Electricians on building sites and in factories need a rewirable plug for the rubber cables that feed heavy three-phase machines. It is a 63 A, 400 V industrial plug to IEC 60309-2 with three phases, neutral, earth and a pilot contact. It lies in mud and puddles, gets knocked about, and is worked with gloves. One stock item must suit every cable in the range, and all terminals must be reachable with ordinary tools.

The socket fixes the mating face:
- Shroud 69.5 mm outside, 61.5 mm inside at its floor, 67 mm deep, red for 400 V.
- Key 6 x 6 mm at the bottom, beside the earth.
- Four 8 mm pins and a 10 mm earth, 66 mm long, on a 36.5 mm circle. Central pilot 6 mm, 29 mm long.
- Socket rim stops 63.5 mm behind the shroud's mouth. Its ramps take two opposite lugs, 23 mm wide, reaching in to 43.5 mm from the axis, locked by a clockwise turn.
- The socket's lid catches on a 9 mm wide face, 130 mm behind the mouth and out to 47.5 mm from the axis, opposite the key.

We mould plastics and rubber, cast, stamp, machine and plate metal, and assemble. Suppliers cover tooling, springs, extrusions and fasteners.

| Item | Target or limit |
|---|---|
| Volume | 30,000 a year |
| Works cost | at most 14 euro |
| Length as delivered, diameter | at most 280, 130 mm |
| Mass without cable | at most 900 g |
| Cable | five-core, some with a pilot core as well, 18 to 33 mm |
| Conductors | 6 to 16 mm²; pilot 1 to 2.5 mm² |
| Pull on cable | 120 N held |
| Plugging and unplugging force | 275 N |
| Temperature rise at 63 A | at most 50 K |
| Clearance, creepage | at least 5.5, 6.3 mm |
| Sealing, mated and locked | IP67 |
| Ambient | -25 to 50 °C |

## Design

The socket settles the front 67 mm. What is left to me is how to hold six pins, clamp six cores, keep water out at four places and grip a cable whose diameter may nearly double. The loads are modest: 275 N shared by five main pins is 55 N each, in both directions, and the cable may pull with 120 N.

**Shell and where it opens**

I look at a cast aluminium shell first, because sites are rough. The brass takes about 45 cm³, or 380 g, which leaves 520 g. A bare aluminium tube 70 mm in mean diameter, 3 mm thick and 230 mm long weighs about 410 g, before any flange, lock or cable nut. It would also need earthing. In polyamide the same tube is about 170 g and insulates. The shell is therefore moulded PA6, flame retardant where it encloses live parts.

A one-piece shell would bury the terminals in a tube. I split it 88.5 mm behind the mouth, into a red front body and a grey handle. The terminal screws start 90 mm from the mouth, so with the handle slid back along the cable every one is open from the side. Four 3.9 x 16 stainless screws join the halves on an 85 mm circle, outside the O-ring, so they need no seals. Unplugging puts 275 / 4 = 69 N on each.

The O-ring is 74 x 2.5 mm in a 2 mm gap, squeezed 20 %. The handle's spigot has notches that straddle four unevenly spaced posts in the front body, so the lid lug can only end up opposite the key.

**Pins and terminals**

A pin with a separate stamped clamp saves brass but adds a current joint, another piece and an assembly step. I make pin and terminal in one, turned from hexagonal free-cutting brass and nickel plated. At 120,000 phase pins a year this is plain bar work, and it serves both the cost and the temperature limit. The 7.95 mm shank has 49.6 mm², so 63 A is 1.27 A/mm².

The main barrel is 13 mm across flats with a hole 6.8 mm wide and 20 mm deep. The hole lies 1.5 mm off centre, which gives the two M6 screws 4.6 mm of thread where a centred hole gives 3.1 mm. The pilot has its own slimmer barrel, 50 mm long, so that its M3 screw sits behind the other terminals.

Moulding the shroud's floor in one with the front body would save a piece, but it puts six core pins on the end of a 67 mm core. I make the floor a separate carrier of glass-filled, flame-retardant PA6. Pins drop in from behind and their shoulders take the unplugging pull. A cover of the same material goes over the barrels, takes the plugging thrust and screws to the posts.

Its hexagonal pockets keep the screws facing outward. Floor and pocket guide a main pin 38.8 mm apart, with 0.075 and 0.1 mm of play a side, so the tip floats 0.075 + 0.175 x 66.8 / 38.8 = 0.38 mm. That lets it find its sleeve.

Bare holes in the floor would let puddle water through to the terminals, so a 1 mm O-ring lies round each pin, in a seat 1.5 mm deep. The seat leaves it 0.775 mm, a squeeze of about 22 %, and 0.85 mm or 15 % where the pin stands to one side, so it seals while the pin floats. A bead of neutral-cure silicone, which isn't in the model yet, is to seal the carrier's edge to the front body.

**Locking onto the socket**

The ring must turn freely, pull the plug forward and stay on. It goes on from behind: its two lugs pass through notches in the front body's flange, and the handle's 98 mm collar then traps its rear lip. A ring in two halves would need no notches, but adds a piece and a joint in the loaded lip.

The ring slides 12.5 mm. Its lip, 94.4 mm inside, bears on the flange's 102 mm rim, so turning the lugs up the ramps presses the gasket onto the socket. The gasket is soft EPDM, 4 mm thick, with its face 62.5 mm from the mouth, so the rim squeezes it 1 mm. A lobe covers the socket's keyway. The lobe reaches 46.25 mm from the axis and the lugs reach in to 43.5 mm, so they would scrape it. Guard ribs beside the lugs therefore stop the ring from turning until the lugs are in front of the gasket.

**One cable entry for 18 to 33 mm**

A two-screw saddle pushes from one side. Over this range it would shift the cable's axis by up to (33 - 18) / 2 = 7.5 mm and drag it off the seal. A separate sealing gland in front of it would also spend length twice. I use one nut for both jobs. Its 36 degree cone bends the eight fingers of a collet inward until their teeth bite the sheath, and the same thrust passes through a flat ring and squeezes the rubber seal lengthwise. A pull on the cable draws the fingers deeper into the cone.

A plain seal bored for the thinnest cable would have to stretch from 17 to 33 mm, nearly double. A bag of five seals costs more and gets lost. One seal with a 17 mm hole and scores at 20.5, 24, 27.5 and 31 mm is cut out to suit.

The collet is unfilled PA6, conditioned in moisture, because its fingers must flex. The pressure ring is glass filled to stay flat. A small screw in the side of the nut bites 0.4 mm into the handle's plain neck and locks it.

**Making and assembling**

At 30,000 a year injection moulds suit all the plastic pieces. Draft is 0.6 degrees on most walls. The front body needs two side jaws for its waist and key; the handle needs split halves for lug and thread, with cores from both ends. The nut needs an unscrewing core and, like the terminal cover, a side core for a screw hole. Carrier and collet are straight pulls, though the collet's fingers must spring 0.7 mm to let their teeth off the core, and the ring's lugs are formed through windows in its lip. Gasket and seal are compression moulded with their parting lines off the sealing faces. Screws and O-rings are bought in standard sizes.

The small O-rings and then the pins go into the carrier, terminal screws are started, the cover goes on, then the pilot screw. The silicone is laid round the carrier's edge, and this insert is screwed into the front body. Gasket, O-ring, ring, handle and housing screws follow, then seal, pressure ring, collet, nut and locking screw.

**Check against the brief**

- Volume: met by the processes chosen.
- Cost: not costed. One-piece pins, a single cut-out seal and standard screws serve it, but the sum against 14 euro has to be done before release, first for the pins' brass bar, about 82 cm³ or 0.7 kg a plug.
- Length and diameter: met, 250 mm with the nut loose and 116 mm over the ring.
- Mass: met, 780 g.
- Mating face: given sizes met, with pins 0.05 mm under nominal; the lock is to be tested. The thickness and 4 degree slope of the lugs are my assumption and must be tried on sockets.
- Cable range: met for passage, through 34 mm openings. Teeth stand 32.4 mm apart, so a 33 mm cable springs them 0.3 mm a side. Grip at both ends is to be tested.
- Conductors: met, with 6.8 and 2.8 mm holes for flexible cores of at most about 6.3 and 2.6 mm.
- Cable pull: missed as it stands, because an ordinary wrench can spoil the grip. I estimate 160 N on the thinnest cable and more on the others, at no more than 7 N m on the nut, and this is to be tested. Harder tightening may buckle the fingers, so the instructions must give that limit. But 7 / 0.25 = 28 N on a 250 mm wrench already reaches it, and a cable that then slips can tear out its earth core, so before release the fingers must be made to stand a hard pull on such a wrench and still grip a thin cable. Their thickness and length have to be worked out for this and tried, since a thicker finger bears more thrust but also takes more to bend. The model still lacks these stronger fingers.
- Plugging force: to be tested; 69 N on each cover screw or housing screw.
- Temperature rise: to be tested; I estimate about 5 W lost.
- Clearance and creepage: met. The closest bare metal, the pilot screw's head to a main barrel, is about 6.6 mm apart in a straight line.
- IP67: to be tested. The brief asks for sealing only when mated, but it also puts the plug in puddles, and dirty water left round the terminals can flash over when they next go live. The O-rings round the pins and the silicone round the carrier are there to keep it out of an unplugged plug, which must be dip-tested unmated before release.
- Ambient: to be tested, above all the collet at -25 °C.
- Knocks and gloves: to be tested, with drops onto the ring and the lid lug, and with gloved hands on the ring's ten ribs.

Two points stay open. A seal cut for a thick cable cannot go back to a thin one, so the buyer must be asked whether such a rewiring may call for a new seal; the answer isn't in yet. On the thickest cable I expect the nut to advance only about 8.5 mm. Its 2.9 mm locking screw starts 6.5 mm behind the front end of the handle's thread and needs 6.5 + 1.45 = 7.95 mm to clear it, so this must be tried on a 33 mm cable. If the nut stops short, the lead taper in front of its cone must be made longer.

design.py (build123d, millimetres) builds the pieces and their assembly, and ends with product, the parts list, where each made piece names the folder of its shop programs. Its other words: bodies: what moves as one, the first standing still; joins: how the copies of a body hold; joints: a tree, each at 0 in the pose drawn; after: joints that move first; holds_by: the pair that keeps a setting, or hand, or load; flexible: thin and springy; stops: copies that meet at the end of a range; order: each copy with the way it comes from, and how far; show: about six seconds of the product at work; stands: false if it is held, hung or bolted down; comes_out: pulls right out; bends: pressed aside as the other moves; yearly: how many are made in a year; spec: the ratings, loads, sizes and flows of such a product; turn: leaves its place by turning; tools: tool points with their payload.

FILE: design.py
"""Five-pole 63 A 400 V watertight plug with pilot pin, IEC 60309-2, earth at 6 h."""
from math import cos, radians, sin, sqrt, tan

from build123d import *


# In each piece z runs along the plug toward the cable, and +x points up, away from the key.
LENGTH = 250
DRAFT = 0.6
SLOPE = tan(radians(DRAFT))
PLAY, FIT = 0.2, 0.1
KEY_ANGLE = 180

# Mating face, IEC 60309-2, 63 A, 3P+N+E
SHROUD_R, MOUTH_R, BORE_R, SHROUD_DEPTH = 69.5 / 2, 63 / 2, 61.5 / 2, 67
KEY_W, KEY_H, KEY_NOSE = 6, 6, 3.5  # the ridge is as long as the shroud's front band
PIN_CIRCLE_R, POLES = 36.5 / 2, 5
PHASE_D, EARTH_D, PIN_REACH = 8, 10, 66
PILOT_D, PILOT_REACH = 6, 29
TIP_R, ROOT_R, CHAMFER = 2.5, 0.4, 0.5
PIN_UNDER = 0.05  # plated pins stay under the standard's size

# Front body and face gasket
BAND_L, WAIST_END, WAIST_DEPTH = 12, 56, 0.5
FLANGE_Z, FLANGE_T, FLANGE_R = 66.5, 3.5, 51
FLANGE_RIM, FLANGE_RIM_T = 3, 2.5
NOTCH_ANGLE, NOTCH_R, NOTCH_ROOT_W, NOTCH_FLARE = -30, 42, 25, 60
SKIRT_R, SKIRT_L = 40.6, 18.5
CORD_D, REBATE_W, REBATE_L = 2.5, 2, 3.4  # O-ring 74 x 2.5, squeezed 20 %
SCREW_CIRCLE_R, SCREW_COUNT, SCREW_ANGLE = 42.5, 4, NOTCH_ANGLE + 45
SCREW_D, SCREW_L, SCREW_PILOT_D, SCREW_CLEAR_D, BOSS_R = 3.9, 16, 3.2, 4.3, 4.2
POST_CIRCLE_R, POST_R, POST_L = 34.2, 3, 7  # the insert is screwed to these posts
POST_ANGLES = (-144, -54, 54, 126)  # uneven, so that insert and handle go on one way only
GASKET_R, GASKET_T, GASKET_STRETCH, GASKET_LOBE_R = 41.3, 4, 0.5, 8.5  # 40 Shore A; the socket's rim presses it
GASKET_BLEND = 3
GASKET_SEAT_R, STUB_W, STUB_L = SHROUD_R - 1, 3.5, 3  # a groove keeps the gasket on, a stub keys it

# Bayonet ring
RING_L, RING_R, RIM_L = 24, 58, 3
RING_FRONT_R, RING_REAR_R, RING_MOUTH_R, RING_BORE_R = 55.3, 54.5, 53.6, FLANGE_R + 0.3
RIB_COUNT, RIB_W = 10, 4.5
LUG_R, LUG_SPAN, LUG_T, LUG_RAMP = 43.5, 31, 3.5, 4
GUARD_R, GUARD_W, GUARD_L, GUARD_ANGLE = 49, 2, 7, 20
LIP_R, LIP_T = 47.2, 3

# Handle, from the face that meets the front body
SPIGOT_R, WALL = 37, 3
COLLAR_R, COLLAR_T = 49, 3.5
SHOULDER_Z, GRIP_R, GRIP_Z, NECK_R, NECK_Z = 20.5, 30.8, 39, 25.6, 92.5
THREAD_D, THREAD_PITCH, THREAD_Z, THREAD_END = 55, 2, 104, 119.5
HANDLE_L, TAIL_R, TAIL_END_R = 130, 25.3, 24.6  # the plain tail's bevel stops the nut
SEAT_Z, SEAT_R, ENTRY_R = 88.5, 22.3, 17
HOOK_W, HOOK_R, HOOK_Z, HOOK_TOP, HOOK_WEB = 9, 47.5, 41.5, 4, 2.4

# Gland nut
NUT_L, NUT_R, NUT_END_R, DOME_Z, NOSE_Z = 55, 30.4, 24.5, 42, 48.5
NUT_RIM_R, NUT_RIM_L, NUT_MOUTH_R, NUT_MOUTH_L = 34.3, 3, 30, 2.5
HEX_AF, HEX_L, GROOVE_R = 61.6, 21.5, 3.8
FIN_COUNT, FIN_W, FIN_R = 12, 2.6, 29.3
LOCK_ANGLE, LOCK_Z, LOCK_BOSS_R, LOCK_BOSS_W = -62, 4, 36.3, 8
LOCK_SINK_D, LOCK_SINK = 5.9, 1.6  # the head seats with the point 0.4 into the plain neck
SMALL_SCREW_D, SMALL_SCREW_L, SMALL_PILOT_D, SMALL_CLEAR_D = 2.9, 9.5, 2.3, 3.4
NUT_THREAD_END, LEAD_L = 34, 6  # a lead taper brings the locking screw over the neck before the jaws bite
CONE_R, CONE_Z, CONE_ANGLE = 25.6, 41, 36

# Cable seal, pressure ring and collet, for five-core cable of 6 to 16 mm2, 17.5 to 33.5 across
SEAL_R, SEAL_L, SEAL_WEB_T = SEAT_R + 0.3, 12, 6
SEAL_SQUEEZE = 2.5  # 1.5 to 2 in use; the collet's tabs bottom at this much
SEAL_BORES, SCORE_W, SCORE_DEPTH = (17, 20.5, 24, 27.5, 31), 0.9, 2
PRESSURE_RING_T = 3
FINGER_COUNT, FINGER_T, SLOT_ROOT_W, COLLET_BASE = 8, 1.2, 3.6, 6
JAW_R, JAW_SHUT_R = 16.2, 7  # the jaws tip inward as they close, and meet at 14 across
HEEL_R, HEEL_L, TOE_L, HEEL_CORE_SPAN, JAW_CORE_SPAN = 26, 6, 5, 19, 13
TOOTH_COUNT, TOOTH_PITCH, TOOTH_W, TOOTH_H = 4, 3, 2, 0.7
TAB_COUNT, TAB_W, TAB_R, SLOT_ANGLE = 4, 2.4, 23.6, 180 / FINGER_COUNT

# Terminals, carrier and cover; the barrels are hexagonal and cannot turn in their pockets
BARREL_AF, BARREL_L, WIRE_D, WIRE_DEPTH = 13, 37, 6.8, 20  # 6 to 16 mm2
WIRE_OFF, PILOT_WIRE_OFF = 1.5, 0.6  # wire holes lie off centre, for a longer thread
CLAMP_D, CLAMP_L, CLAMP_ZS = 6, 10, (23, 31.5)  # both screws stand clear of the front body's skirt
PILOT_BARREL_AF, PILOT_BARREL_L, PILOT_WIRE_D, PILOT_WIRE_DEPTH = 8, 50, 2.8, 9  # 1 to 2.5 mm2
PILOT_CLAMP_D, PILOT_CLAMP_L, PILOT_CLAMP_Z = 3, 10, 45.5
PILOT_TAP_PAST = 1  # tapped past the wire's axis, so that the screw reaches the hole's far wall
PITCH = {CLAMP_D: 1, PILOT_CLAMP_D: 0.5, SMALL_SCREW_D: 1.3}
TAP_RUN_OUT = 1.5  # pitches drilled past the tap
CARRIER_RIM_T, CARRIER_WELL_R = 3, 27.5
PIN_CORD_D, PIN_SEAT_W, PIN_SEAT_L = 1, 0.75, 1.5  # O-rings seal the pins in the floor and let them float
BARRIER_R, BARRIER_T = 9, 1.4
DOWEL_D, DOWEL_ANGLES = 3, (-72, 72)
COVER_R, COVER_T, POCKET_WALL = 33, 2.5, 1.8

# Stations along the plug, from the mouth
GASKET_AT = FLANGE_Z - GASKET_T
FLOOR_AT = FLANGE_Z + FLANGE_T
FLOOR_T = FLOOR_AT - SHROUD_DEPTH
PIN_SEAL_AT = FLOOR_AT - (ROOT_R + PIN_SEAT_L) / 2  # clear of the fillet at the pin's root
HANDLE_AT = FLOOR_AT + SKIRT_L
RING_AT = HANDLE_AT - RING_L
SEAL_AT = HANDLE_AT + SEAT_Z
COLLET_AT = SEAL_AT + SEAL_L + PRESSURE_RING_T
NUT_AT = LENGTH - NUT_L
RING_TRAVEL = SKIRT_L - FLANGE_RIM - LIP_T
SPIGOT_L = SKIRT_L - CARRIER_RIM_T - PLAY  # the collar seats before the spigot meets the carrier
THREAD_R = THREAD_D / 2
KEY_CENTRE_R = SHROUD_R + KEY_H - KEY_W / 2
CLAMP_TOP = WIRE_D / 2 - WIRE_OFF + CLAMP_L  # the screws leave the wire holes clear
COLLET_R = SEAT_R - FIT
HEEL_Z = NUT_AT + CONE_Z - LEAD_L - COLLET_AT  # the heels lie on the nut's lead taper
JAW_Z, COLLET_L = HEEL_Z - HEEL_L, HEEL_Z + TOE_L
TAB_Z = HANDLE_AT + THREAD_Z + SEAL_SQUEEZE - COLLET_AT


def cone_z(r):
    """Where the nut's inner cone has radius r."""
    return CONE_Z + (CONE_R - r) / tan(radians(CONE_ANGLE))


def section(*corners):
    """A face in the plane of the axis through corners (r, z) or (r, z, fillet radius)."""
    with BuildSketch(Plane.XZ) as sketch:
        Polygon(*[c[:2] for c in corners], align=None)
        for r, z, radius in (c for c in corners if len(c) == 3):
            fillet(sketch.vertices().sort_by_distance((r, z, 0))[0], radius)
    return sketch.sketch


def sector(inner, outer, span):
    """A part of an annulus, symmetric about +x."""
    with BuildSketch() as sketch:
        Circle(outer)
        Circle(inner, mode=Mode.SUBTRACT)
        half = 2 * outer * tan(radians(span / 2))
        Polygon((0, 0), (2 * outer, -half), (2 * outer, half), align=None, mode=Mode.INTERSECT)
    return sketch.sketch


def polar(r, angle):
    return r * cos(radians(angle)), r * sin(radians(angle))


UP = (Align.CENTER, Align.CENTER, Align.MIN)
DOWN = (Align.CENTER, Align.CENTER, Align.MAX)
POLE_PLACES = PolarLocations(PIN_CIRCLE_R, POLES, KEY_ANGLE).locations  # earth first
SCREW_PLACES = PolarLocations(SCREW_CIRCLE_R, SCREW_COUNT, SCREW_ANGLE).locations
POST_PLACES = [Rot(0, 0, angle) * Pos(POST_CIRCLE_R, 0) for angle in POST_ANGLES]
DOWEL_PLACES = [Pos(polar(CARRIER_WELL_R, angle)) for angle in DOWEL_ANGLES]


def posts(r):
    """The outlines of the posts, which run out into the skirt."""
    with BuildSketch() as sketch:
        with Locations(*POST_PLACES), Locations((POST_R / 2, 0)):
            SlotCenterToCenter(POST_R, 2 * r)
    return sketch.sketch


def make_front_body():
    waist_r, socket_r, rebate_r = SHROUD_R - WAIST_DEPTH, SPIGOT_R + PLAY, SPIGOT_R + REBATE_W
    with BuildPart() as body:
        # Flange, with two notches that let the ring's lugs pass
        with BuildSketch(Plane.XY.offset(FLANGE_Z)) as flange:
            Circle(FLANGE_R)
            with PolarLocations(NOTCH_R - 2, 2, NOTCH_ANGLE):
                x, y = polar(FLANGE_R / 2, NOTCH_FLARE)
                half = NOTCH_ROOT_W / 2
                Polygon((0, -half), (x, -half - y), (x, half + y), (0, half), align=None, mode=Mode.SUBTRACT)
            Circle(NOTCH_R)
        extrude(amount=FLANGE_T + FLANGE_RIM, taper=1)
        with BuildSketch(Plane.XY.offset(FLOOR_AT)):
            offset(flange.sketch_local, -FLANGE_RIM_T)
        extrude(amount=FLANGE_RIM, mode=Mode.SUBTRACT)
        # Shroud, groove for the gasket and rear skirt
        revolve(section((0, 0), (SHROUD_R, 0, 0.8), (SHROUD_R, BAND_L), (waist_r, BAND_L + 1),
                        (waist_r, WAIST_END - 1), (SHROUD_R, WAIST_END), (SHROUD_R, GASKET_AT),
                        (GASKET_SEAT_R, GASKET_AT, 0.3), (GASKET_SEAT_R, FLOOR_AT), (SKIRT_R, FLOOR_AT),
                        (SKIRT_R - SKIRT_L * SLOPE, HANDLE_AT), (0, HANDLE_AT)), Axis.Z)
        # Key: a full nose, a ridge behind it that is slightly eased, and a stub in the gasket's notch
        for z, length, width in ((0, KEY_NOSE, KEY_W), (0, BAND_L, KEY_W - 0.6), (FLANGE_Z, -STUB_L, STUB_W)):
            with BuildSketch(Plane.XY.offset(z)):
                SlotCenterPoint(polar(BORE_R, KEY_ANGLE), polar(KEY_CENTRE_R, KEY_ANGLE), width)
            extrude(amount=length)
        with Locations((0, 0, FLOOR_AT)), Locations(*SCREW_PLACES):
            Cone(BOSS_R, BOSS_R - SKIRT_L * SLOPE, SKIRT_L, align=UP)
        # Bore, seat for the carrier and rebate for the O-ring
        revolve(section((0, 0), (MOUTH_R + 0.3, 0), (MOUTH_R, 0.3), (BORE_R, FLOOR_AT),
                        (socket_r - SKIRT_L * SLOPE, FLOOR_AT), (socket_r, HANDLE_AT - REBATE_L),
                        (rebate_r, HANDLE_AT - REBATE_L), (rebate_r, HANDLE_AT - 0.6), (rebate_r + 0.3, HANDLE_AT),
                        (0, HANDLE_AT)), Axis.Z, mode=Mode.SUBTRACT)
        # Posts for the insert
        extrude(posts(POST_R).moved(Pos(0, 0, FLOOR_AT)), POST_L, taper=DRAFT)
        with Locations((0, 0, FLOOR_AT + POST_L)), Locations(*POST_PLACES):
            Cylinder(SMALL_PILOT_D / 2, POST_L + 2, align=DOWN, mode=Mode.SUBTRACT)
        with Locations((0, 0, HANDLE_AT)), Locations(*SCREW_PLACES):
            Cone(SCREW_PILOT_D / 2 - SKIRT_L * SLOPE, SCREW_PILOT_D / 2, SKIRT_L, align=DOWN, mode=Mode.SUBTRACT)
    return body.part


def make_face_gasket():
    with BuildPart() as gasket:
        with BuildSketch():
            Circle(GASKET_R)
            with Locations(polar(KEY_CENTRE_R, KEY_ANGLE)):
                Circle(GASKET_LOBE_R)  # seals round the socket's keyway
            offset(amount=GASKET_BLEND)
            offset(amount=-GASKET_BLEND)
            Circle(GASKET_SEAT_R - GASKET_STRETCH, mode=Mode.SUBTRACT)
            # Notch that stretches past the key and sits on the stub
            SlotCenterPoint(polar(BORE_R, KEY_ANGLE), polar(KEY_CENTRE_R, KEY_ANGLE), STUB_W, mode=Mode.SUBTRACT)
        extrude(amount=GASKET_T)
        fillet(gasket.faces().sort_by(Axis.Z)[0].outer_wire().edges(), 0.5)
    return gasket.part


def lug_window():
    # The room behind a lug, out through the lip; its floor is the ramp that rides on the socket
    with BuildPart() as window:
        extrude(sector(LUG_R - 1, RING_BORE_R + 0.4, 2 * GUARD_ANGLE + 6), RING_L + 1, taper=-DRAFT)
        split(bisect_by=Plane.XY.rotated((LUG_RAMP, 0, 0)).offset(LUG_T))
    return window.part


def make_bayonet_ring():
    lip_z = RING_L - LIP_T
    with BuildPart() as ring:
        revolve(section((RING_MOUTH_R, 0), (RING_R, 0, 0.6), (RING_R, RIM_L), (RING_FRONT_R, RIM_L),
                        (RING_REAR_R, RING_L, 1.5), (LIP_R, RING_L), (LIP_R, lip_z), (RING_BORE_R, lip_z, 0.3),
                        (RING_BORE_R + lip_z * SLOPE, 2)), Axis.Z)
        # Grip ribs
        with BuildPart(mode=Mode.PRIVATE) as rib:
            with BuildSketch(Plane.XY.offset(RIM_L)), Locations((RING_R - 0.1, 0)):
                Rectangle(5.5, RIB_W, align=(Align.MAX, Align.CENTER))
            extrude(amount=RING_L - RIM_L - 0.3, taper=DRAFT)
            fillet(rib.faces().sort_by(Axis.X)[-1].edges().sort_by(Axis.Z)[1:], 1.5)
        with PolarLocations(0, RIB_COUNT, 180 / RIB_COUNT):
            add(rib.part)
        # Lugs for the ramps of an IEC 60309-2 watertight socket; their thickness and slope are assumed
        lug = extrude(sector(LUG_R, RING_MOUTH_R + 0.5, LUG_SPAN), 2 * LUG_T, taper=-1, mode=Mode.PRIVATE)
        window = lug_window()
        with PolarLocations(0, 2):
            add(lug)
            add(window, mode=Mode.SUBTRACT)
        # Guard ribs stay in the flange's notches, or ride on its face, and so keep the lugs off the gasket's lobe
        for side in (1, -1):
            with BuildSketch(Plane.XY.offset(FLANGE_Z - RING_AT + FIT)), PolarLocations(GUARD_R, 2, side * GUARD_ANGLE):
                Rectangle(RING_MOUTH_R - GUARD_R, GUARD_W, align=(Align.MIN, Align.CENTER))
            extrude(amount=GUARD_L, taper=DRAFT)
    return ring.part


def make_handle():
    top_z, ledge_z = HOOK_Z - HOOK_TOP, SEAT_Z - WALL
    notch_z, bevel_z = POST_L + COVER_T + 2.7 - SKIRT_L, HANDLE_L + cone_z(TAIL_R) - cone_z(TAIL_END_R)
    with BuildPart() as handle:
        # Lug for the lid of a splashproof socket, cored from both sides
        with BuildSketch(Plane.XZ) as hook:
            with BuildLine():
                foot, top = (SPIGOT_R - 1, SHOULDER_Z), (HOOK_R, top_z)
                RadiusArc(foot, top, 28)
                Polyline(top, (HOOK_R, HOOK_Z), (NECK_R, HOOK_Z + 1.5), (NECK_R, SHOULDER_Z), foot)
            make_face()
            fillet(hook.vertices().group_by(Axis.X)[-1], 1.2)
        extrude(amount=HOOK_W / 2, both=True, taper=1)
        fillet(handle.faces().filter_by(Plane.XZ).edges(), 0.6)
        pocket = section((HOOK_R - 3, HOOK_Z - 2.3), (HOOK_R - 3, top_z), (SPIGOT_R + 1, top_z - 5.5, 15),
                         (GRIP_R, SHOULDER_Z + 1.5), (NECK_R + 1, HOOK_Z - 1.2))
        for side in (1, -1):
            extrude(pocket.moved(Pos(0, side * HOOK_W / 2)), (HOOK_W - HOOK_WEB) / 2, dir=(0, -side, 0), taper=1,
                    mode=Mode.SUBTRACT)
        # Collar that the housing screws bear on; it also keeps the ring on
        with BuildPart() as collar:
            Cylinder(COLLAR_R, COLLAR_T, align=UP)
            chamfer(collar.edges().sort_by(Axis.Z)[-1], 1)
            for side in (1, -1):
                split(bisect_by=Plane((0, 0, COLLAR_T), z_dir=(0, side * SLOPE, 1)), keep=Keep.BOTTOM)
        # Spigot, grip, thread and tail; the spigot's notched end passes clear inside the O-ring
        revolve(section((0, -SPIGOT_L), (SPIGOT_R - 0.8, -SPIGOT_L, 0.5), (SPIGOT_R - 0.6, notch_z),
                        (SPIGOT_R, notch_z + 1.7), (SPIGOT_R, 0), (SPIGOT_R + 2, COLLAR_T - 0.6),
                        (SPIGOT_R, COLLAR_T - 0.6, 1.5), (SPIGOT_R, SHOULDER_Z, 15), (GRIP_R, GRIP_Z, 15),
                        (NECK_R, NECK_Z, 80), (NECK_R, THREAD_Z - 0.5), (THREAD_R, THREAD_Z), (THREAD_R, THREAD_END - 1),
                        (TAIL_R, THREAD_END), (TAIL_R, bevel_z), (TAIL_END_R, HANDLE_L), (0, HANDLE_L)), Axis.Z)
        # Wiring room, ledge and seat for the cable seal
        revolve(section((0, -SPIGOT_L), (SPIGOT_R - WALL + 0.3, -SPIGOT_L), (SPIGOT_R - WALL - 0.1, SHOULDER_Z - 0.5, 12),
                        (GRIP_R - WALL, GRIP_Z - 0.5, 18), (NECK_R - 2.3, ledge_z, 1), (ENTRY_R, ledge_z),
                        (ENTRY_R, SEAT_Z), (SEAT_R, SEAT_Z, 0.5), (SEAT_R + (HANDLE_L - SEAT_Z) * SLOPE, HANDLE_L),
                        (0, HANDLE_L)), Axis.Z, mode=Mode.SUBTRACT)
        with Locations(*SCREW_PLACES):
            Cylinder(SCREW_CLEAR_D / 2, COLLAR_T, align=UP, mode=Mode.SUBTRACT)
        # Notches that straddle the front body's posts and so set the lid lug opposite the key
        with BuildSketch(Plane.XY.offset(notch_z)), Locations(*POST_PLACES):
            Rectangle(4 * WALL, 2 * (POST_R + PLAY))
        extrude(amount=-SPIGOT_L, taper=-1, mode=Mode.SUBTRACT)
        # Shallow keyways for the collet's tabs
        with BuildSketch(Plane.XY.offset(THREAD_Z)), PolarLocations(TAB_R + PLAY, TAB_COUNT, SLOT_ANGLE):
            Rectangle(WALL, TAB_W + 2 * PLAY, align=(Align.MAX, Align.CENTER))
        extrude(amount=HANDLE_L - THREAD_Z, taper=-DRAFT, mode=Mode.SUBTRACT)
    return handle.part


def make_gland_nut():
    dome_r = NUT_R - DOME_Z * SLOPE
    lead_r = CONE_R + (HEEL_R - CONE_R) * (CONE_Z - NUT_THREAD_END) / LEAD_L
    with BuildPart() as nut:
        revolve(section((0, 0), (NUT_RIM_R, 0, 0.5), (NUT_RIM_R, NUT_RIM_L), (NUT_R, NUT_RIM_L), (dome_r, DOME_Z + 1, 4),
                        (NUT_END_R + 0.8, NOSE_Z, 4), (NUT_END_R, NUT_L, 0.8), (0, NUT_L)), Axis.Z)
        # Hexagon with grooved corners
        with BuildSketch(Plane.XY.offset(NUT_RIM_L)) as hexagon:
            RegularPolygon(HEX_AF / 2, 6, major_radius=False, rotation=30)
            with PolarLocations(HEX_AF / 2 + GROOVE_R, 6, 30):
                Circle(GROOVE_R, mode=Mode.SUBTRACT)
            fillet(hexagon.vertices(), 0.7)
        extrude(amount=HEX_L - NUT_RIM_L, taper=DRAFT)
        # Fins round the dome
        fin = extrude(section((NUT_END_R - 3, DOME_Z), (dome_r - 0.1, DOME_Z), (FIN_R, NUT_L - 0.5, 2),
                              (NUT_END_R - 3, NUT_L)), FIN_W / 2, both=True, mode=Mode.PRIVATE)
        with BuildSketch(Plane.XY.offset(DOME_Z)):
            Rectangle(4 * NUT_R, FIN_W - 0.02)
        fin &= extrude(amount=NUT_L - DOME_Z, taper=1, mode=Mode.PRIVATE)
        with PolarLocations(0, FIN_COUNT):
            add(fin)
        # Boss for the locking screw
        half = LOCK_BOSS_W / 2
        for foot, length in ((half + 3, NUT_RIM_L), (half, 2 * LOCK_Z)):
            with BuildSketch():
                Polygon((LOCK_BOSS_R, -half), (LOCK_BOSS_R, half), (NUT_MOUTH_R, foot), (NUT_MOUTH_R, -foot), align=None)
            extrude(amount=length, taper=DRAFT)
        # Mouth, thread, lead taper, cone and cable entry
        revolve(section((0, 0), (NUT_MOUTH_R, 0), (NUT_MOUTH_R - 1, 1), (NUT_MOUTH_R - 1.3, 2), (THREAD_R, NUT_MOUTH_L),
                        (THREAD_R, NUT_THREAD_END), (lead_r, NUT_THREAD_END), (CONE_R, CONE_Z), (ENTRY_R, cone_z(ENTRY_R)),
                        (ENTRY_R, NUT_L - 1), (ENTRY_R + 1, NUT_L), (0, NUT_L)), Axis.Z, mode=Mode.SUBTRACT)
        # Groove that cores out the nose
        revolve(section((ENTRY_R + 2.6, NUT_L), (ENTRY_R + 3.4, NUT_L - 3), (NUT_END_R - 2.5, NUT_L - 3),
                        (NUT_END_R - 2.3, NUT_L)), Axis.Z, mode=Mode.SUBTRACT)
        with Locations(Plane((LOCK_BOSS_R, 0, LOCK_Z), z_dir=(1, 0, 0))):
            CounterBoreHole(SMALL_PILOT_D / 2, LOCK_SINK_D / 2, LOCK_SINK, SMALL_SCREW_L)
    return nut.part


def make_contact_carrier():
    # Holds the pins on their circle and takes their pull
    plug_r, rim_r = BORE_R - PLAY, SPIGOT_R - PLAY
    with BuildPart() as carrier:
        revolve(section((0, -FLOOR_T), (plug_r - 0.1, -FLOOR_T, 0.5), (plug_r, 0), (rim_r, 0), (rim_r, CARRIER_RIM_T),
                        (CARRIER_WELL_R + 0.3, CARRIER_RIM_T, 1), (CARRIER_WELL_R, 0, 0.8), (0, 0)), Axis.Z)
        # Barriers round the pilot and between the poles; the cover bears on them
        lean = POST_L * SLOPE
        revolve(section((BARRIER_R - BARRIER_T, 0), (BARRIER_R, 0), (BARRIER_R - lean, POST_L),
                        (BARRIER_R - BARRIER_T + lean, POST_L)), Axis.Z)
        with BuildSketch(), PolarLocations(BARRIER_R - BARRIER_T / 2, POLES):
            Rectangle(plug_r - BARRIER_R, BARRIER_T, align=(Align.MIN, Align.CENTER))
        extrude(amount=POST_L, taper=DRAFT)
        with Locations(*DOWEL_PLACES):
            Cone(DOWEL_D / 2 + lean, DOWEL_D / 2, POST_L, align=UP)
            Cylinder(DOWEL_D / 2, POST_L + COVER_T, align=UP)
        chamfer(carrier.edges().group_by(Axis.Z)[-1], CHAMFER)
        for places, d in ((POLE_PLACES[:1], EARTH_D), (POLE_PLACES[1:], PHASE_D), ([Pos()], PILOT_D)):
            with Locations(*places):
                CounterBoreHole((d + FIT) / 2, d / 2 + PIN_SEAT_W, PIN_SEAT_L, FLOOR_T)
        extrude(posts(POST_R + FIT), CARRIER_RIM_T, mode=Mode.SUBTRACT)
    return carrier.part


def tower(barrel_af, barrel_l):
    """The outside of the pocket round one terminal."""
    height = barrel_l + FIT + COVER_T - POST_L
    with BuildPart() as solid:
        with BuildSketch(Plane.XY.offset(POST_L)) as outline:
            RegularPolygon(barrel_af / 2 + FIT + POCKET_WALL + height * SLOPE, 6, major_radius=False, rotation=30)
            chamfer(outline.vertices(), 1.2)
        for amount in (height, PLAY - POST_L):
            extrude(outline.sketch, amount, taper=DRAFT)
        chamfer(solid.edges().group_by(Axis.Z)[-1], 0.8)
    return solid.part


def pocket_room(barrel_af, barrel_l, slotted):
    """The room that keys one barrel and guides its rear end; the screws slide up the slot."""
    with BuildPart() as room:
        with BuildSketch():
            RegularPolygon(barrel_af / 2 + FIT + barrel_l * SLOPE, 6, major_radius=False, rotation=30)
        extrude(amount=barrel_l + FIT, taper=DRAFT)
        if slotted:
            with BuildSketch():
                Rectangle(CLAMP_TOP + 0.7, CLAMP_D + 1.2, align=(Align.MIN, Align.CENTER))
            extrude(amount=CLAMP_ZS[-1] + CLAMP_D / 2 + 0.5, taper=DRAFT)
    return room.part


def make_terminal_cover():
    # Parts the terminals from each other, takes the pins' thrust and holds the carrier in the front body
    kinds = ((POLE_PLACES, BARREL_AF, BARREL_L, WIRE_D, WIRE_OFF, True),
             ([Pos()], PILOT_BARREL_AF, PILOT_BARREL_L, PILOT_WIRE_D, PILOT_WIRE_OFF, False))
    with BuildPart() as cover:
        with BuildSketch(Plane.XY.offset(POST_L)):
            Circle(COVER_R)
            with Locations(*POST_PLACES):
                RectangleRounded(2 * (SPIGOT_R - PLAY - POST_CIRCLE_R), 2 * POST_R, 1)
        extrude(amount=COVER_T)
        for places, barrel_af, barrel_l, wire_d, wire_off, slotted in kinds:
            outside, room = tower(barrel_af, barrel_l), pocket_room(barrel_af, barrel_l, slotted)
            with Locations(*places):
                add(outside)
                add(room, mode=Mode.SUBTRACT)
                with Locations((-wire_off, 0, barrel_l + FIT)):  # funnel for the core
                    Cone(wire_d / 2 + 0.7, wire_d / 2 + 1.7, COVER_T, align=UP, mode=Mode.SUBTRACT)
        for places, d in ((POST_PLACES, SMALL_CLEAR_D), (DOWEL_PLACES, DOWEL_D + FIT)):
            with Locations(*places):
                Hole(d / 2)
        with Locations(Plane((0, 0, PILOT_CLAMP_Z), z_dir=(1, 0, 0))):
            Cylinder(SMALL_CLEAR_D / 2, PILOT_BARREL_AF, align=UP, mode=Mode.SUBTRACT)
    return cover.part


def contact(d, reach, barrel_af, barrel_l, wire_d, wire_depth, wire_off, clamp_d, clamp_zs, tap_past=0):
    """A pin and its pillar terminal in one piece of hexagon bar; the origin is at the shoulder."""
    tip, r, core_d = -reach - FLOOR_T, barrel_af / sqrt(3), clamp_d - PITCH[clamp_d]
    with BuildPart() as pin:
        with BuildSketch(Plane.XY.offset(tip)):
            RegularPolygon(r, 6, rotation=30)
        extrude(amount=barrel_l - tip)
        revolve(section((0, tip), (d / 2, tip, TIP_R), (d / 2, 0, ROOT_R), (r - CHAMFER, 0), (r + CHAMFER, 2 * CHAMFER),
                        (r + CHAMFER, barrel_l - 2 * CHAMFER), (r - CHAMFER, barrel_l), (0, barrel_l)), Axis.Z,
                mode=Mode.INTERSECT)
        with Locations((-wire_off, 0, barrel_l - wire_depth)):
            Cylinder(wire_d / 2, wire_depth, align=UP, mode=Mode.SUBTRACT)
            Cone(0, wire_d / 2, 0.3 * wire_d, align=DOWN, mode=Mode.SUBTRACT)
        with Locations(*[Plane((-wire_off - tap_past, 0, z), z_dir=(1, 0, 0)) for z in clamp_zs]):
            Cylinder(clamp_d / 2, barrel_af, align=UP, mode=Mode.SUBTRACT)
            with Locations((0, 0, -TAP_RUN_OUT * PITCH[clamp_d])):
                Cylinder(core_d / 2, barrel_af, align=UP, mode=Mode.SUBTRACT)
                Cone(0, core_d / 2, 0.3 * core_d, align=DOWN, mode=Mode.SUBTRACT)
    return pin.part


TERMINAL = (BARREL_AF, BARREL_L, WIRE_D, WIRE_DEPTH, WIRE_OFF, CLAMP_D, CLAMP_ZS)
PHASE_PIN, EARTH_PIN = (PHASE_D - PIN_UNDER, PIN_REACH, *TERMINAL), (EARTH_D - PIN_UNDER, PIN_REACH, *TERMINAL)
PILOT_PIN = (PILOT_D - PIN_UNDER, PILOT_REACH, PILOT_BARREL_AF, PILOT_BARREL_L, PILOT_WIRE_D, PILOT_WIRE_DEPTH,
             PILOT_WIRE_OFF, PILOT_CLAMP_D, (PILOT_CLAMP_Z,), PILOT_TAP_PAST)


def make_phase_pin():
    return contact(*PHASE_PIN)


def make_earth_pin():
    return contact(*EARTH_PIN)


def make_pilot_pin():
    return contact(*PILOT_PIN)


def make_cable_seal():
    # Of 50 Shore A; squeezed lengthwise in its seat, it swells inward onto the cable
    bore_r, front, back = SEAL_BORES[0] / 2, (SEAL_L - SEAL_WEB_T) / 2, (SEAL_L + SEAL_WEB_T) / 2
    with BuildPart() as seal:
        revolve(section((ENTRY_R, 0), (SEAL_R, 0, 1), (SEAL_R, SEAL_L, 0.5), (ENTRY_R, SEAL_L), (ENTRY_R - 0.5, back),
                        (bore_r + 0.5, back), (bore_r, back - SCORE_DEPTH), (bore_r, front + SCORE_DEPTH),
                        (bore_r + 0.5, front), (ENTRY_R - 0.5, front)), Axis.Z)
        # Scores; the web is cut out along the largest that is smaller than the cable
        with BuildSketch(Plane.XZ):
            for z, turn in ((front, 0), (back, 180)):
                with Locations(*[(bore / 2, z) for bore in SEAL_BORES[1:]]):
                    Trapezoid(SCORE_W, SCORE_DEPTH, 82, rotation=turn, align=(Align.CENTER, Align.MIN))
        revolve(axis=Axis.Z, mode=Mode.SUBTRACT)
    return seal.part


def make_pressure_ring():
    # Spreads the collet's thrust over the seal
    with BuildPart() as ring:
        Cylinder(COLLET_R, PRESSURE_RING_T, align=UP)
        Hole(ENTRY_R)
    return ring.part


def collet_slot():
    """The gap between two fingers; it is shut when the jaws have closed."""
    root, half = SLOT_ROOT_W / 2, (JAW_R - JAW_SHUT_R) * sin(radians(SLOT_ANGLE))
    side = [(root, COLLET_BASE), (half - HEEL_L * SLOPE, JAW_Z), (half + TOE_L * SLOPE, COLLET_L)]
    with BuildPart() as slot:
        with BuildSketch(Plane.YZ.offset(JAW_R - 2)) as outline:
            Polygon(*side, *[(-y, z) for y, z in side[::-1]], align=None)
            fillet(outline.vertices().group_by(Axis.Y)[0], 0.6)
        extrude(amount=HEEL_R - JAW_R + 4)
    return slot.part


def make_collet():
    # The nut's cone bends the fingers until their teeth bite the sheath, and pushes the whole collet onto the seal
    lean, land_r, bore_r = JAW_Z * SLOPE, JAW_R + TOOTH_H, COLLET_R - FINGER_T
    slot = collet_slot()
    hollows = [sector(COLLET_R + lean + FIT, HEEL_R + 1, HEEL_CORE_SPAN), sector(land_r + 2, bore_r - 0.5, JAW_CORE_SPAN)]
    with BuildPart() as collet:
        revolve(section((bore_r, 0), (COLLET_R, 0), (COLLET_R + lean, JAW_Z), (HEEL_R - HEEL_L * SLOPE, JAW_Z),
                        (HEEL_R, HEEL_Z), (HEEL_R - 1, HEEL_Z + 1), (land_r + 3, HEEL_Z + 2, 1), (land_r + 2, COLLET_L),
                        (land_r, COLLET_L), (land_r, JAW_Z), (bore_r - lean, JAW_Z, 0.8)), Axis.Z)
        with BuildSketch(Plane.XZ), Locations(*[(land_r, JAW_Z + n * TOOTH_PITCH) for n in range(TOOTH_COUNT)]):
            Polygon((0, 0), (0, TOOTH_W), (-TOOTH_H, TOOTH_W / 2), align=None)
        revolve(axis=Axis.Z)
        with PolarLocations(0, FINGER_COUNT, SLOT_ANGLE):
            add(slot, mode=Mode.SUBTRACT)
        # Heels and jaws are cored out from the front
        with BuildSketch(Plane.XY.offset(JAW_Z - 1)), PolarLocations(0, FINGER_COUNT):
            add(hollows)
        extrude(amount=HEEL_L, taper=DRAFT, mode=Mode.SUBTRACT)
        with BuildSketch(Plane.XY.offset(TAB_Z)), PolarLocations(TAB_R, TAB_COUNT, SLOT_ANGLE):
            Rectangle(2, TAB_W, align=(Align.MAX, Align.CENTER))
        extrude(amount=COLLET_BASE - TAB_Z)
    return collet.part


def pan_screw(d, length, head_d, head_h, tip_d, tip_l):
    """A bought pan-head screw with a cross recess."""
    with BuildPart() as screw:
        revolve(section((0, -length), (tip_d / 2, -length), (d / 2, tip_l - length), (d / 2, 0), (head_d / 2, 0),
                        (head_d / 2, head_h, head_h / 2), (0, head_h)), Axis.Z)
        with BuildSketch(Plane.XY.offset(head_h)):
            Rectangle(d, d / 4)
            Rectangle(d / 4, d)
        extrude(amount=-0.6 * head_h, mode=Mode.SUBTRACT)
    return screw.part


def make_housing_screw():
    return pan_screw(SCREW_D, SCREW_L, 7.4, 3.2, 0.8, 3.1)


def make_small_screw():
    return pan_screw(SMALL_SCREW_D, SMALL_SCREW_L, 5.5, 2.4, 0.6, 2.3)


def make_pilot_screw():
    return pan_screw(PILOT_CLAMP_D, PILOT_CLAMP_L, 5.6, 2.4, 2.3, 0.35)


def make_terminal_screw():
    with BuildPart() as screw:
        Cylinder(CLAMP_D / 2, CLAMP_L, align=DOWN)
        chamfer(screw.edges().sort_by(Axis.Z)[0], 0.6)
        with BuildSketch():
            RegularPolygon(CLAMP_D / 4, 6, major_radius=False)
        extrude(amount=-CLAMP_D / 2, mode=Mode.SUBTRACT)
    return screw.part


def make_o_ring(bore_d=2 * SPIGOT_R, cord_d=CORD_D):
    with BuildPart() as o_ring:
        Torus((bore_d + cord_d) / 2, cord_d / 2)
    return o_ring.part


def at(station, angle=0):
    """A place on the plug's axis, which lies along x at the height of the ring's rim."""
    return Location(Plane((station, 0, RING_R), x_dir=(0, 0, 1), z_dir=(1, 0, 0))) * Rot(0, 0, angle)


def radial(r, z):
    """The place of a screw that points at a piece's axis."""
    return Pos(r, 0, z) * Rot(0, 90, 0)


def way(place):
    return list(place.z_axis.direction)


CLAMP_PLACES = [at(FLOOR_AT) * pole * radial(CLAMP_TOP, z) for pole in POLE_PLACES for z in CLAMP_ZS]
PILOT_CLAMP_PLACE = at(FLOOR_AT) * radial(PILOT_WIRE_D / 2 - PILOT_WIRE_OFF + PILOT_CLAMP_L, PILOT_CLAMP_Z)
LOCK_PLACE = at(NUT_AT, LOCK_ANGLE) * radial(THREAD_R + SMALL_SCREW_L, LOCK_Z)

if __name__ == "__main__":
    phase_pin, terminal_screw = make_phase_pin(), make_terminal_screw()
    housing_screw, small_screw = make_housing_screw(), make_small_screw()
    phase_seal = make_o_ring(PHASE_D, PIN_CORD_D)
    assembly = Compound(children=[
        at(0) * make_front_body(),  # Front body-1
        at(GASKET_AT) * make_face_gasket(),  # Face gasket-1
        at(RING_AT, NOTCH_ANGLE) * make_bayonet_ring(),  # Bayonet ring-1
        at(FLOOR_AT) * make_contact_carrier(),  # Contact carrier-1
        at(PIN_SEAL_AT) * POLE_PLACES[0] * make_o_ring(EARTH_D, PIN_CORD_D),  # Earth seal-1
        *[at(PIN_SEAL_AT) * place * phase_seal for place in POLE_PLACES[1:]],  # Phase seal
        at(PIN_SEAL_AT) * make_o_ring(PILOT_D, PIN_CORD_D),  # Pilot seal-1
        at(FLOOR_AT) * POLE_PLACES[0] * make_earth_pin(),  # Earth pin-1
        *[at(FLOOR_AT) * place * phase_pin for place in POLE_PLACES[1:]],  # Phase pin
        at(FLOOR_AT) * make_pilot_pin(),  # Pilot pin-1
        *[place * terminal_screw for place in CLAMP_PLACES],  # Terminal screw
        PILOT_CLAMP_PLACE * make_pilot_screw(),  # Pilot screw-1
        at(FLOOR_AT) * make_terminal_cover(),  # Terminal cover-1
        *[at(FLOOR_AT + POST_L + COVER_T) * place * small_screw for place in POST_PLACES],  # Cover screw
        at(HANDLE_AT - REBATE_L + CORD_D / 2) * make_o_ring(),  # O-ring-1
        at(HANDLE_AT) * make_handle(),  # Handle-1
        *[at(HANDLE_AT + COLLAR_T - abs(place.position.Y) * SLOPE) * place * housing_screw
          for place in SCREW_PLACES],  # Housing screw
        at(SEAL_AT) * make_cable_seal(),  # Cable seal-1
        at(SEAL_AT + SEAL_L) * make_pressure_ring(),  # Pressure ring-1
        at(COLLET_AT) * make_collet(),  # Collet-1
        at(NUT_AT, LOCK_ANGLE) * make_gland_nut(),  # Gland nut-1
        LOCK_PLACE * small_screw,  # Locking screw-1
    ])

FRONT, REAR, ON_AXIS = [-1, 0, 0], [1, 0, 0], [0, 0, RING_R]
HANDLE_THREAD = {"male": True, "d": THREAD_D, "pitch": THREAD_PITCH, "from": [0, 0, THREAD_Z], "to": [0, 0, THREAD_END]}
NUT_THREAD = {"male": False, "d": THREAD_D, "pitch": THREAD_PITCH, "from": [0, 0, NUT_MOUTH_L], "to": [0, 0, NUT_THREAD_END]}
NUT_HOME = round((NUT_AT + cone_z(TAIL_END_R) - HANDLE_AT - HANDLE_L) / THREAD_PITCH * 360)
LOCK_HOME = round((NECK_R - THREAD_R) / PITCH[SMALL_SCREW_D] * 360)
# A terminal screw runs from clear of its wire hole until it meets the hole's far wall
CLAMP_TRAVEL = (WIRE_D + sqrt(WIRE_D ** 2 - CLAMP_D ** 2) + PITCH[CLAMP_D]) / 2
PILOT_CLAMP_TRAVEL = (PILOT_WIRE_D + PITCH[PILOT_CLAMP_D]) / 2 + PILOT_TAP_PAST
GREY, RED = "#979eae plastic", "#b8323a plastic"


def copies(name, count):
    return [f"{name}-{n + 1}" for n in range(count)]


def clamp_joint(name, place, screw_d, travel):
    return {"name": name, "type": "screw", "on": "plug", "moves": name, "at": list(place.position), "axis": way(place),
            "pitch": PITCH[screw_d], "range": [-round(360 * travel / PITCH[screw_d]), 0]}


CLAMPS = [f"clamp {n + 1}" for n in range(len(CLAMP_PLACES))]
PIN_SEALS = ["Earth seal-1", *copies("Phase seal", POLES - 1), "Pilot seal-1"]
product = {
    "name": "CEE industrial plug, 63 A, five-pole, IP67",
    "yearly": 30000,
    "pieces": {
        "Front body": {"folder": "front_body", "material": "PA6 V0", "finish": RED},
        "Face gasket": {"folder": "face_gasket", "material": "rubber EPDM", "finish": "#aaa3a2 rubber"},
        "Bayonet ring": {"folder": "bayonet_ring", "material": "PA6", "finish": GREY},
        "Handle": {"folder": "handle", "material": "PA6 V0", "finish": GREY, "threads": [HANDLE_THREAD]},
        "Gland nut": {"folder": "gland_nut", "material": "PA6", "finish": GREY, "threads": [NUT_THREAD]},
        "Contact carrier": {"folder": "contact_carrier", "material": "PA6-GF30 V0", "finish": "black plastic"},
        "Terminal cover": {"folder": "terminal_cover", "material": "PA6-GF30 V0", "finish": "black plastic"},
        "Phase pin": {"folder": "phase_pin", "material": "brass C360", "finish": "nickel"},  # L1, L2, L3 and N
        "Earth pin": {"folder": "earth_pin", "material": "brass C360", "finish": "nickel"},
        "Pilot pin": {"folder": "pilot_pin", "material": "brass C360", "finish": "nickel"},
        "Cable seal": {"folder": "cable_seal", "material": "rubber EPDM", "finish": "black rubber"},
        "Pressure ring": {"folder": "pressure_ring", "material": "PA6-GF30", "finish": "black plastic"},
        # Only the fingers flex, once the moulding has been conditioned in moisture; base and jaws are stiff
        "Collet": {"folder": "collet", "material": "PA6", "finish": GREY, "flexible": True},
        "Terminal screw": {"bought": f"ISO4026 M{CLAMP_D}x{CLAMP_L}", "finish": "zinc steel"},
        "Pilot screw": {"bought": f"ISO7045 M{PILOT_CLAMP_D}x{PILOT_CLAMP_L}", "finish": "zinc steel"},
        "Cover screw": {"bought": f"TAPPING {SMALL_SCREW_D}x{SMALL_SCREW_L}", "finish": "zinc steel"},
        "Housing screw": {"bought": f"TAPPING {SCREW_D}x{SCREW_L}", "material": "stainless steel 304", "finish": "stainless steel"},
        "Locking screw": {"bought": f"TAPPING {SMALL_SCREW_D}x{SMALL_SCREW_L}", "material": "stainless steel 304", "finish": "stainless steel"},
        "O-ring": {"bought": f"ORING {2 * SPIGOT_R}x{CORD_D}", "material": "rubber EPDM"},
        "Earth seal": {"bought": f"ORING {EARTH_D}x{PIN_CORD_D}", "material": "rubber EPDM"},
        "Phase seal": {"bought": f"ORING {PHASE_D}x{PIN_CORD_D}", "material": "rubber EPDM"},
        "Pilot seal": {"bought": f"ORING {PILOT_D}x{PIN_CORD_D}", "material": "rubber EPDM"},
    },
    "bodies": {"plug": ["Front body-1"], "ring": ["Bayonet ring-1"], "nut": ["Gland nut-1"], "lock": ["Locking screw-1"],
               "pilot clamp": ["Pilot screw-1"], **{name: [f"Terminal screw-{n + 1}"] for n, name in enumerate(CLAMPS)}},
    "joints": [
        # The ring is drawn forward out of the flange's notches, and then turns without end; it is loose
        # until a socket's ramps and the gasket hold it by friction
        {"name": "bayonet", "type": "turn-slide", "on": "plug", "moves": "ring", "at": ON_AXIS, "axis": FRONT,
         "range": {"slide": [0, RING_TRAVEL], "turn": [-180, 180]}, "after": {"bayonet.slide": RING_TRAVEL}, "holds_by": "hand"},
        # Loose at 0, as delivered; 4 to 9.5 turns and 7 N m tighten it. The cable stops it, or else the handle's tail
        {"name": "gland", "type": "screw", "on": "plug", "moves": "nut", "at": ON_AXIS, "axis": FRONT, "pitch": THREAD_PITCH,
         "range": [-6 * 360, NUT_HOME], "comes_out": True, "after": {"lock": 720},
         "holds_by": ["Locking screw-1", "Handle-1"]},
        # Parked at 0, and driven in once the tightened nut has carried it over the handle's plain neck;
        # the last 0.4 mm, by which its point bites, is left off the range
        {"name": "lock", "type": "screw", "on": "nut", "moves": "lock", "at": list(LOCK_PLACE.position),
         "axis": way(LOCK_PLACE), "pitch": PITCH[SMALL_SCREW_D], "range": [LOCK_HOME, 7 * 360], "comes_out": True,
         "after": {"gland": 5 * 360}},
        # The clamped core stops these screws and keeps them tight; they also unscrew right out
        *[clamp_joint(name, place, CLAMP_D, CLAMP_TRAVEL) for name, place in zip(CLAMPS, CLAMP_PLACES)],
        clamp_joint("pilot clamp", PILOT_CLAMP_PLACE, PILOT_CLAMP_D, PILOT_CLAMP_TRAVEL),
    ],
    "stops": [{"joint": "bayonet.slide", "at": 0, "between": ["Bayonet ring-1", "Handle-1"]},
              {"joint": "bayonet.slide", "at": RING_TRAVEL, "between": ["Bayonet ring-1", "Front body-1"]},
              {"joint": "gland", "at": NUT_HOME, "between": ["Gland nut-1", "Handle-1"]}],
    # These rubber pieces are stretched or squeezed in by hand, and come out again
    "joins": [["Face gasket-1", "Front body-1", "snap"], ["O-ring-1", "Front body-1", "press"],
              ["Cable seal-1", "Handle-1", "press"],
              *[[name, "Contact carrier-1", "press"] for name in PIN_SEALS]],
    # The collet also slides forward as it squeezes the seal, so its heels stay on the cone with the nut home
    "bends": [["Collet-1", "Gland nut-1"]],
    "order": [
        {"group": "insert", "steps": [
            {"put": ["Contact carrier-1"]},
            {"put": PIN_SEALS, "from": REAR, "travel": 15},
            {"put": ["Earth pin-1", *copies("Phase pin", POLES - 1), "Pilot pin-1"], "from": REAR, "travel": 85},
            *[{"put": [f"Terminal screw-{n + 1}"], "from": way(place), "travel": 20} for n, place in enumerate(CLAMP_PLACES)],
            {"put": ["Terminal cover-1"], "from": REAR, "travel": 55},
            {"put": ["Pilot screw-1"], "from": way(PILOT_CLAMP_PLACE), "travel": 40}]},
        {"put": ["Front body-1"]},
        {"put": ["@insert"], "from": REAR, "travel": 95},
        {"put": copies("Cover screw", len(POST_PLACES)), "from": REAR, "travel": 55},
        {"put": ["Face gasket-1"], "from": FRONT, "travel": 70},
        {"put": ["O-ring-1"], "from": REAR, "travel": 45},
        {"put": ["Bayonet ring-1"], "from": REAR, "travel": 65},
        {"put": ["Handle-1"], "from": REAR, "travel": 55},
        {"put": copies("Housing screw", SCREW_COUNT), "from": REAR, "travel": 150},
        {"put": ["Cable seal-1"], "from": REAR, "travel": 45},
        {"put": ["Pressure ring-1"], "from": REAR, "travel": 35},
        {"put": ["Collet-1"], "from": REAR, "travel": 45},
        {"put": ["Gland nut-1"], "from": REAR, "travel": 55},
        {"put": ["Locking screw-1"], "from": way(LOCK_PLACE), "travel": 15},
    ],
    "show": [{"move": {"lock": 720}, "seconds": 0.7}, {"move": {"gland": 5 * 360}, "seconds": 2.5},
             {"move": {"lock": LOCK_HOME}, "seconds": 0.7}, {"move": {"bayonet.slide": RING_TRAVEL}, "seconds": 1},
             {"move": {"bayonet.turn": 90}, "seconds": 1.5}],
    "stands": False,  # held in the hand, or by its socket
    "spec": {"size": [LENGTH, 2 * RING_R, 2 * RING_R], "volts": 400, "amps": 63, "hz": 50, "ka": 10, "ip": "IP67",
             "watts_lost": 5, "grams": 780,  # IP67 when wired, mated and locked; 10 kA behind the supply's 63 A fuses
             # Unplugging; the pins' thrust on plugging in; the cable's pull, which reaches the nut by the jaws
             "loads": [{"on": "Handle-1", "newtons": 275, "way": REAR}, {"on": "Terminal cover-1", "newtons": 275, "way": REAR},
                       {"on": "Gland nut-1", "newtons": 120, "way": REAR}],
             "mates": [["Front body-1", "CEE 63 5 plug", [SHROUD_DEPTH, 0, RING_R], FRONT]],
             "swap": {"pull": REAR, "grip": "Handle-1", "release": "bayonet", "live": False, "tools": False}},
}
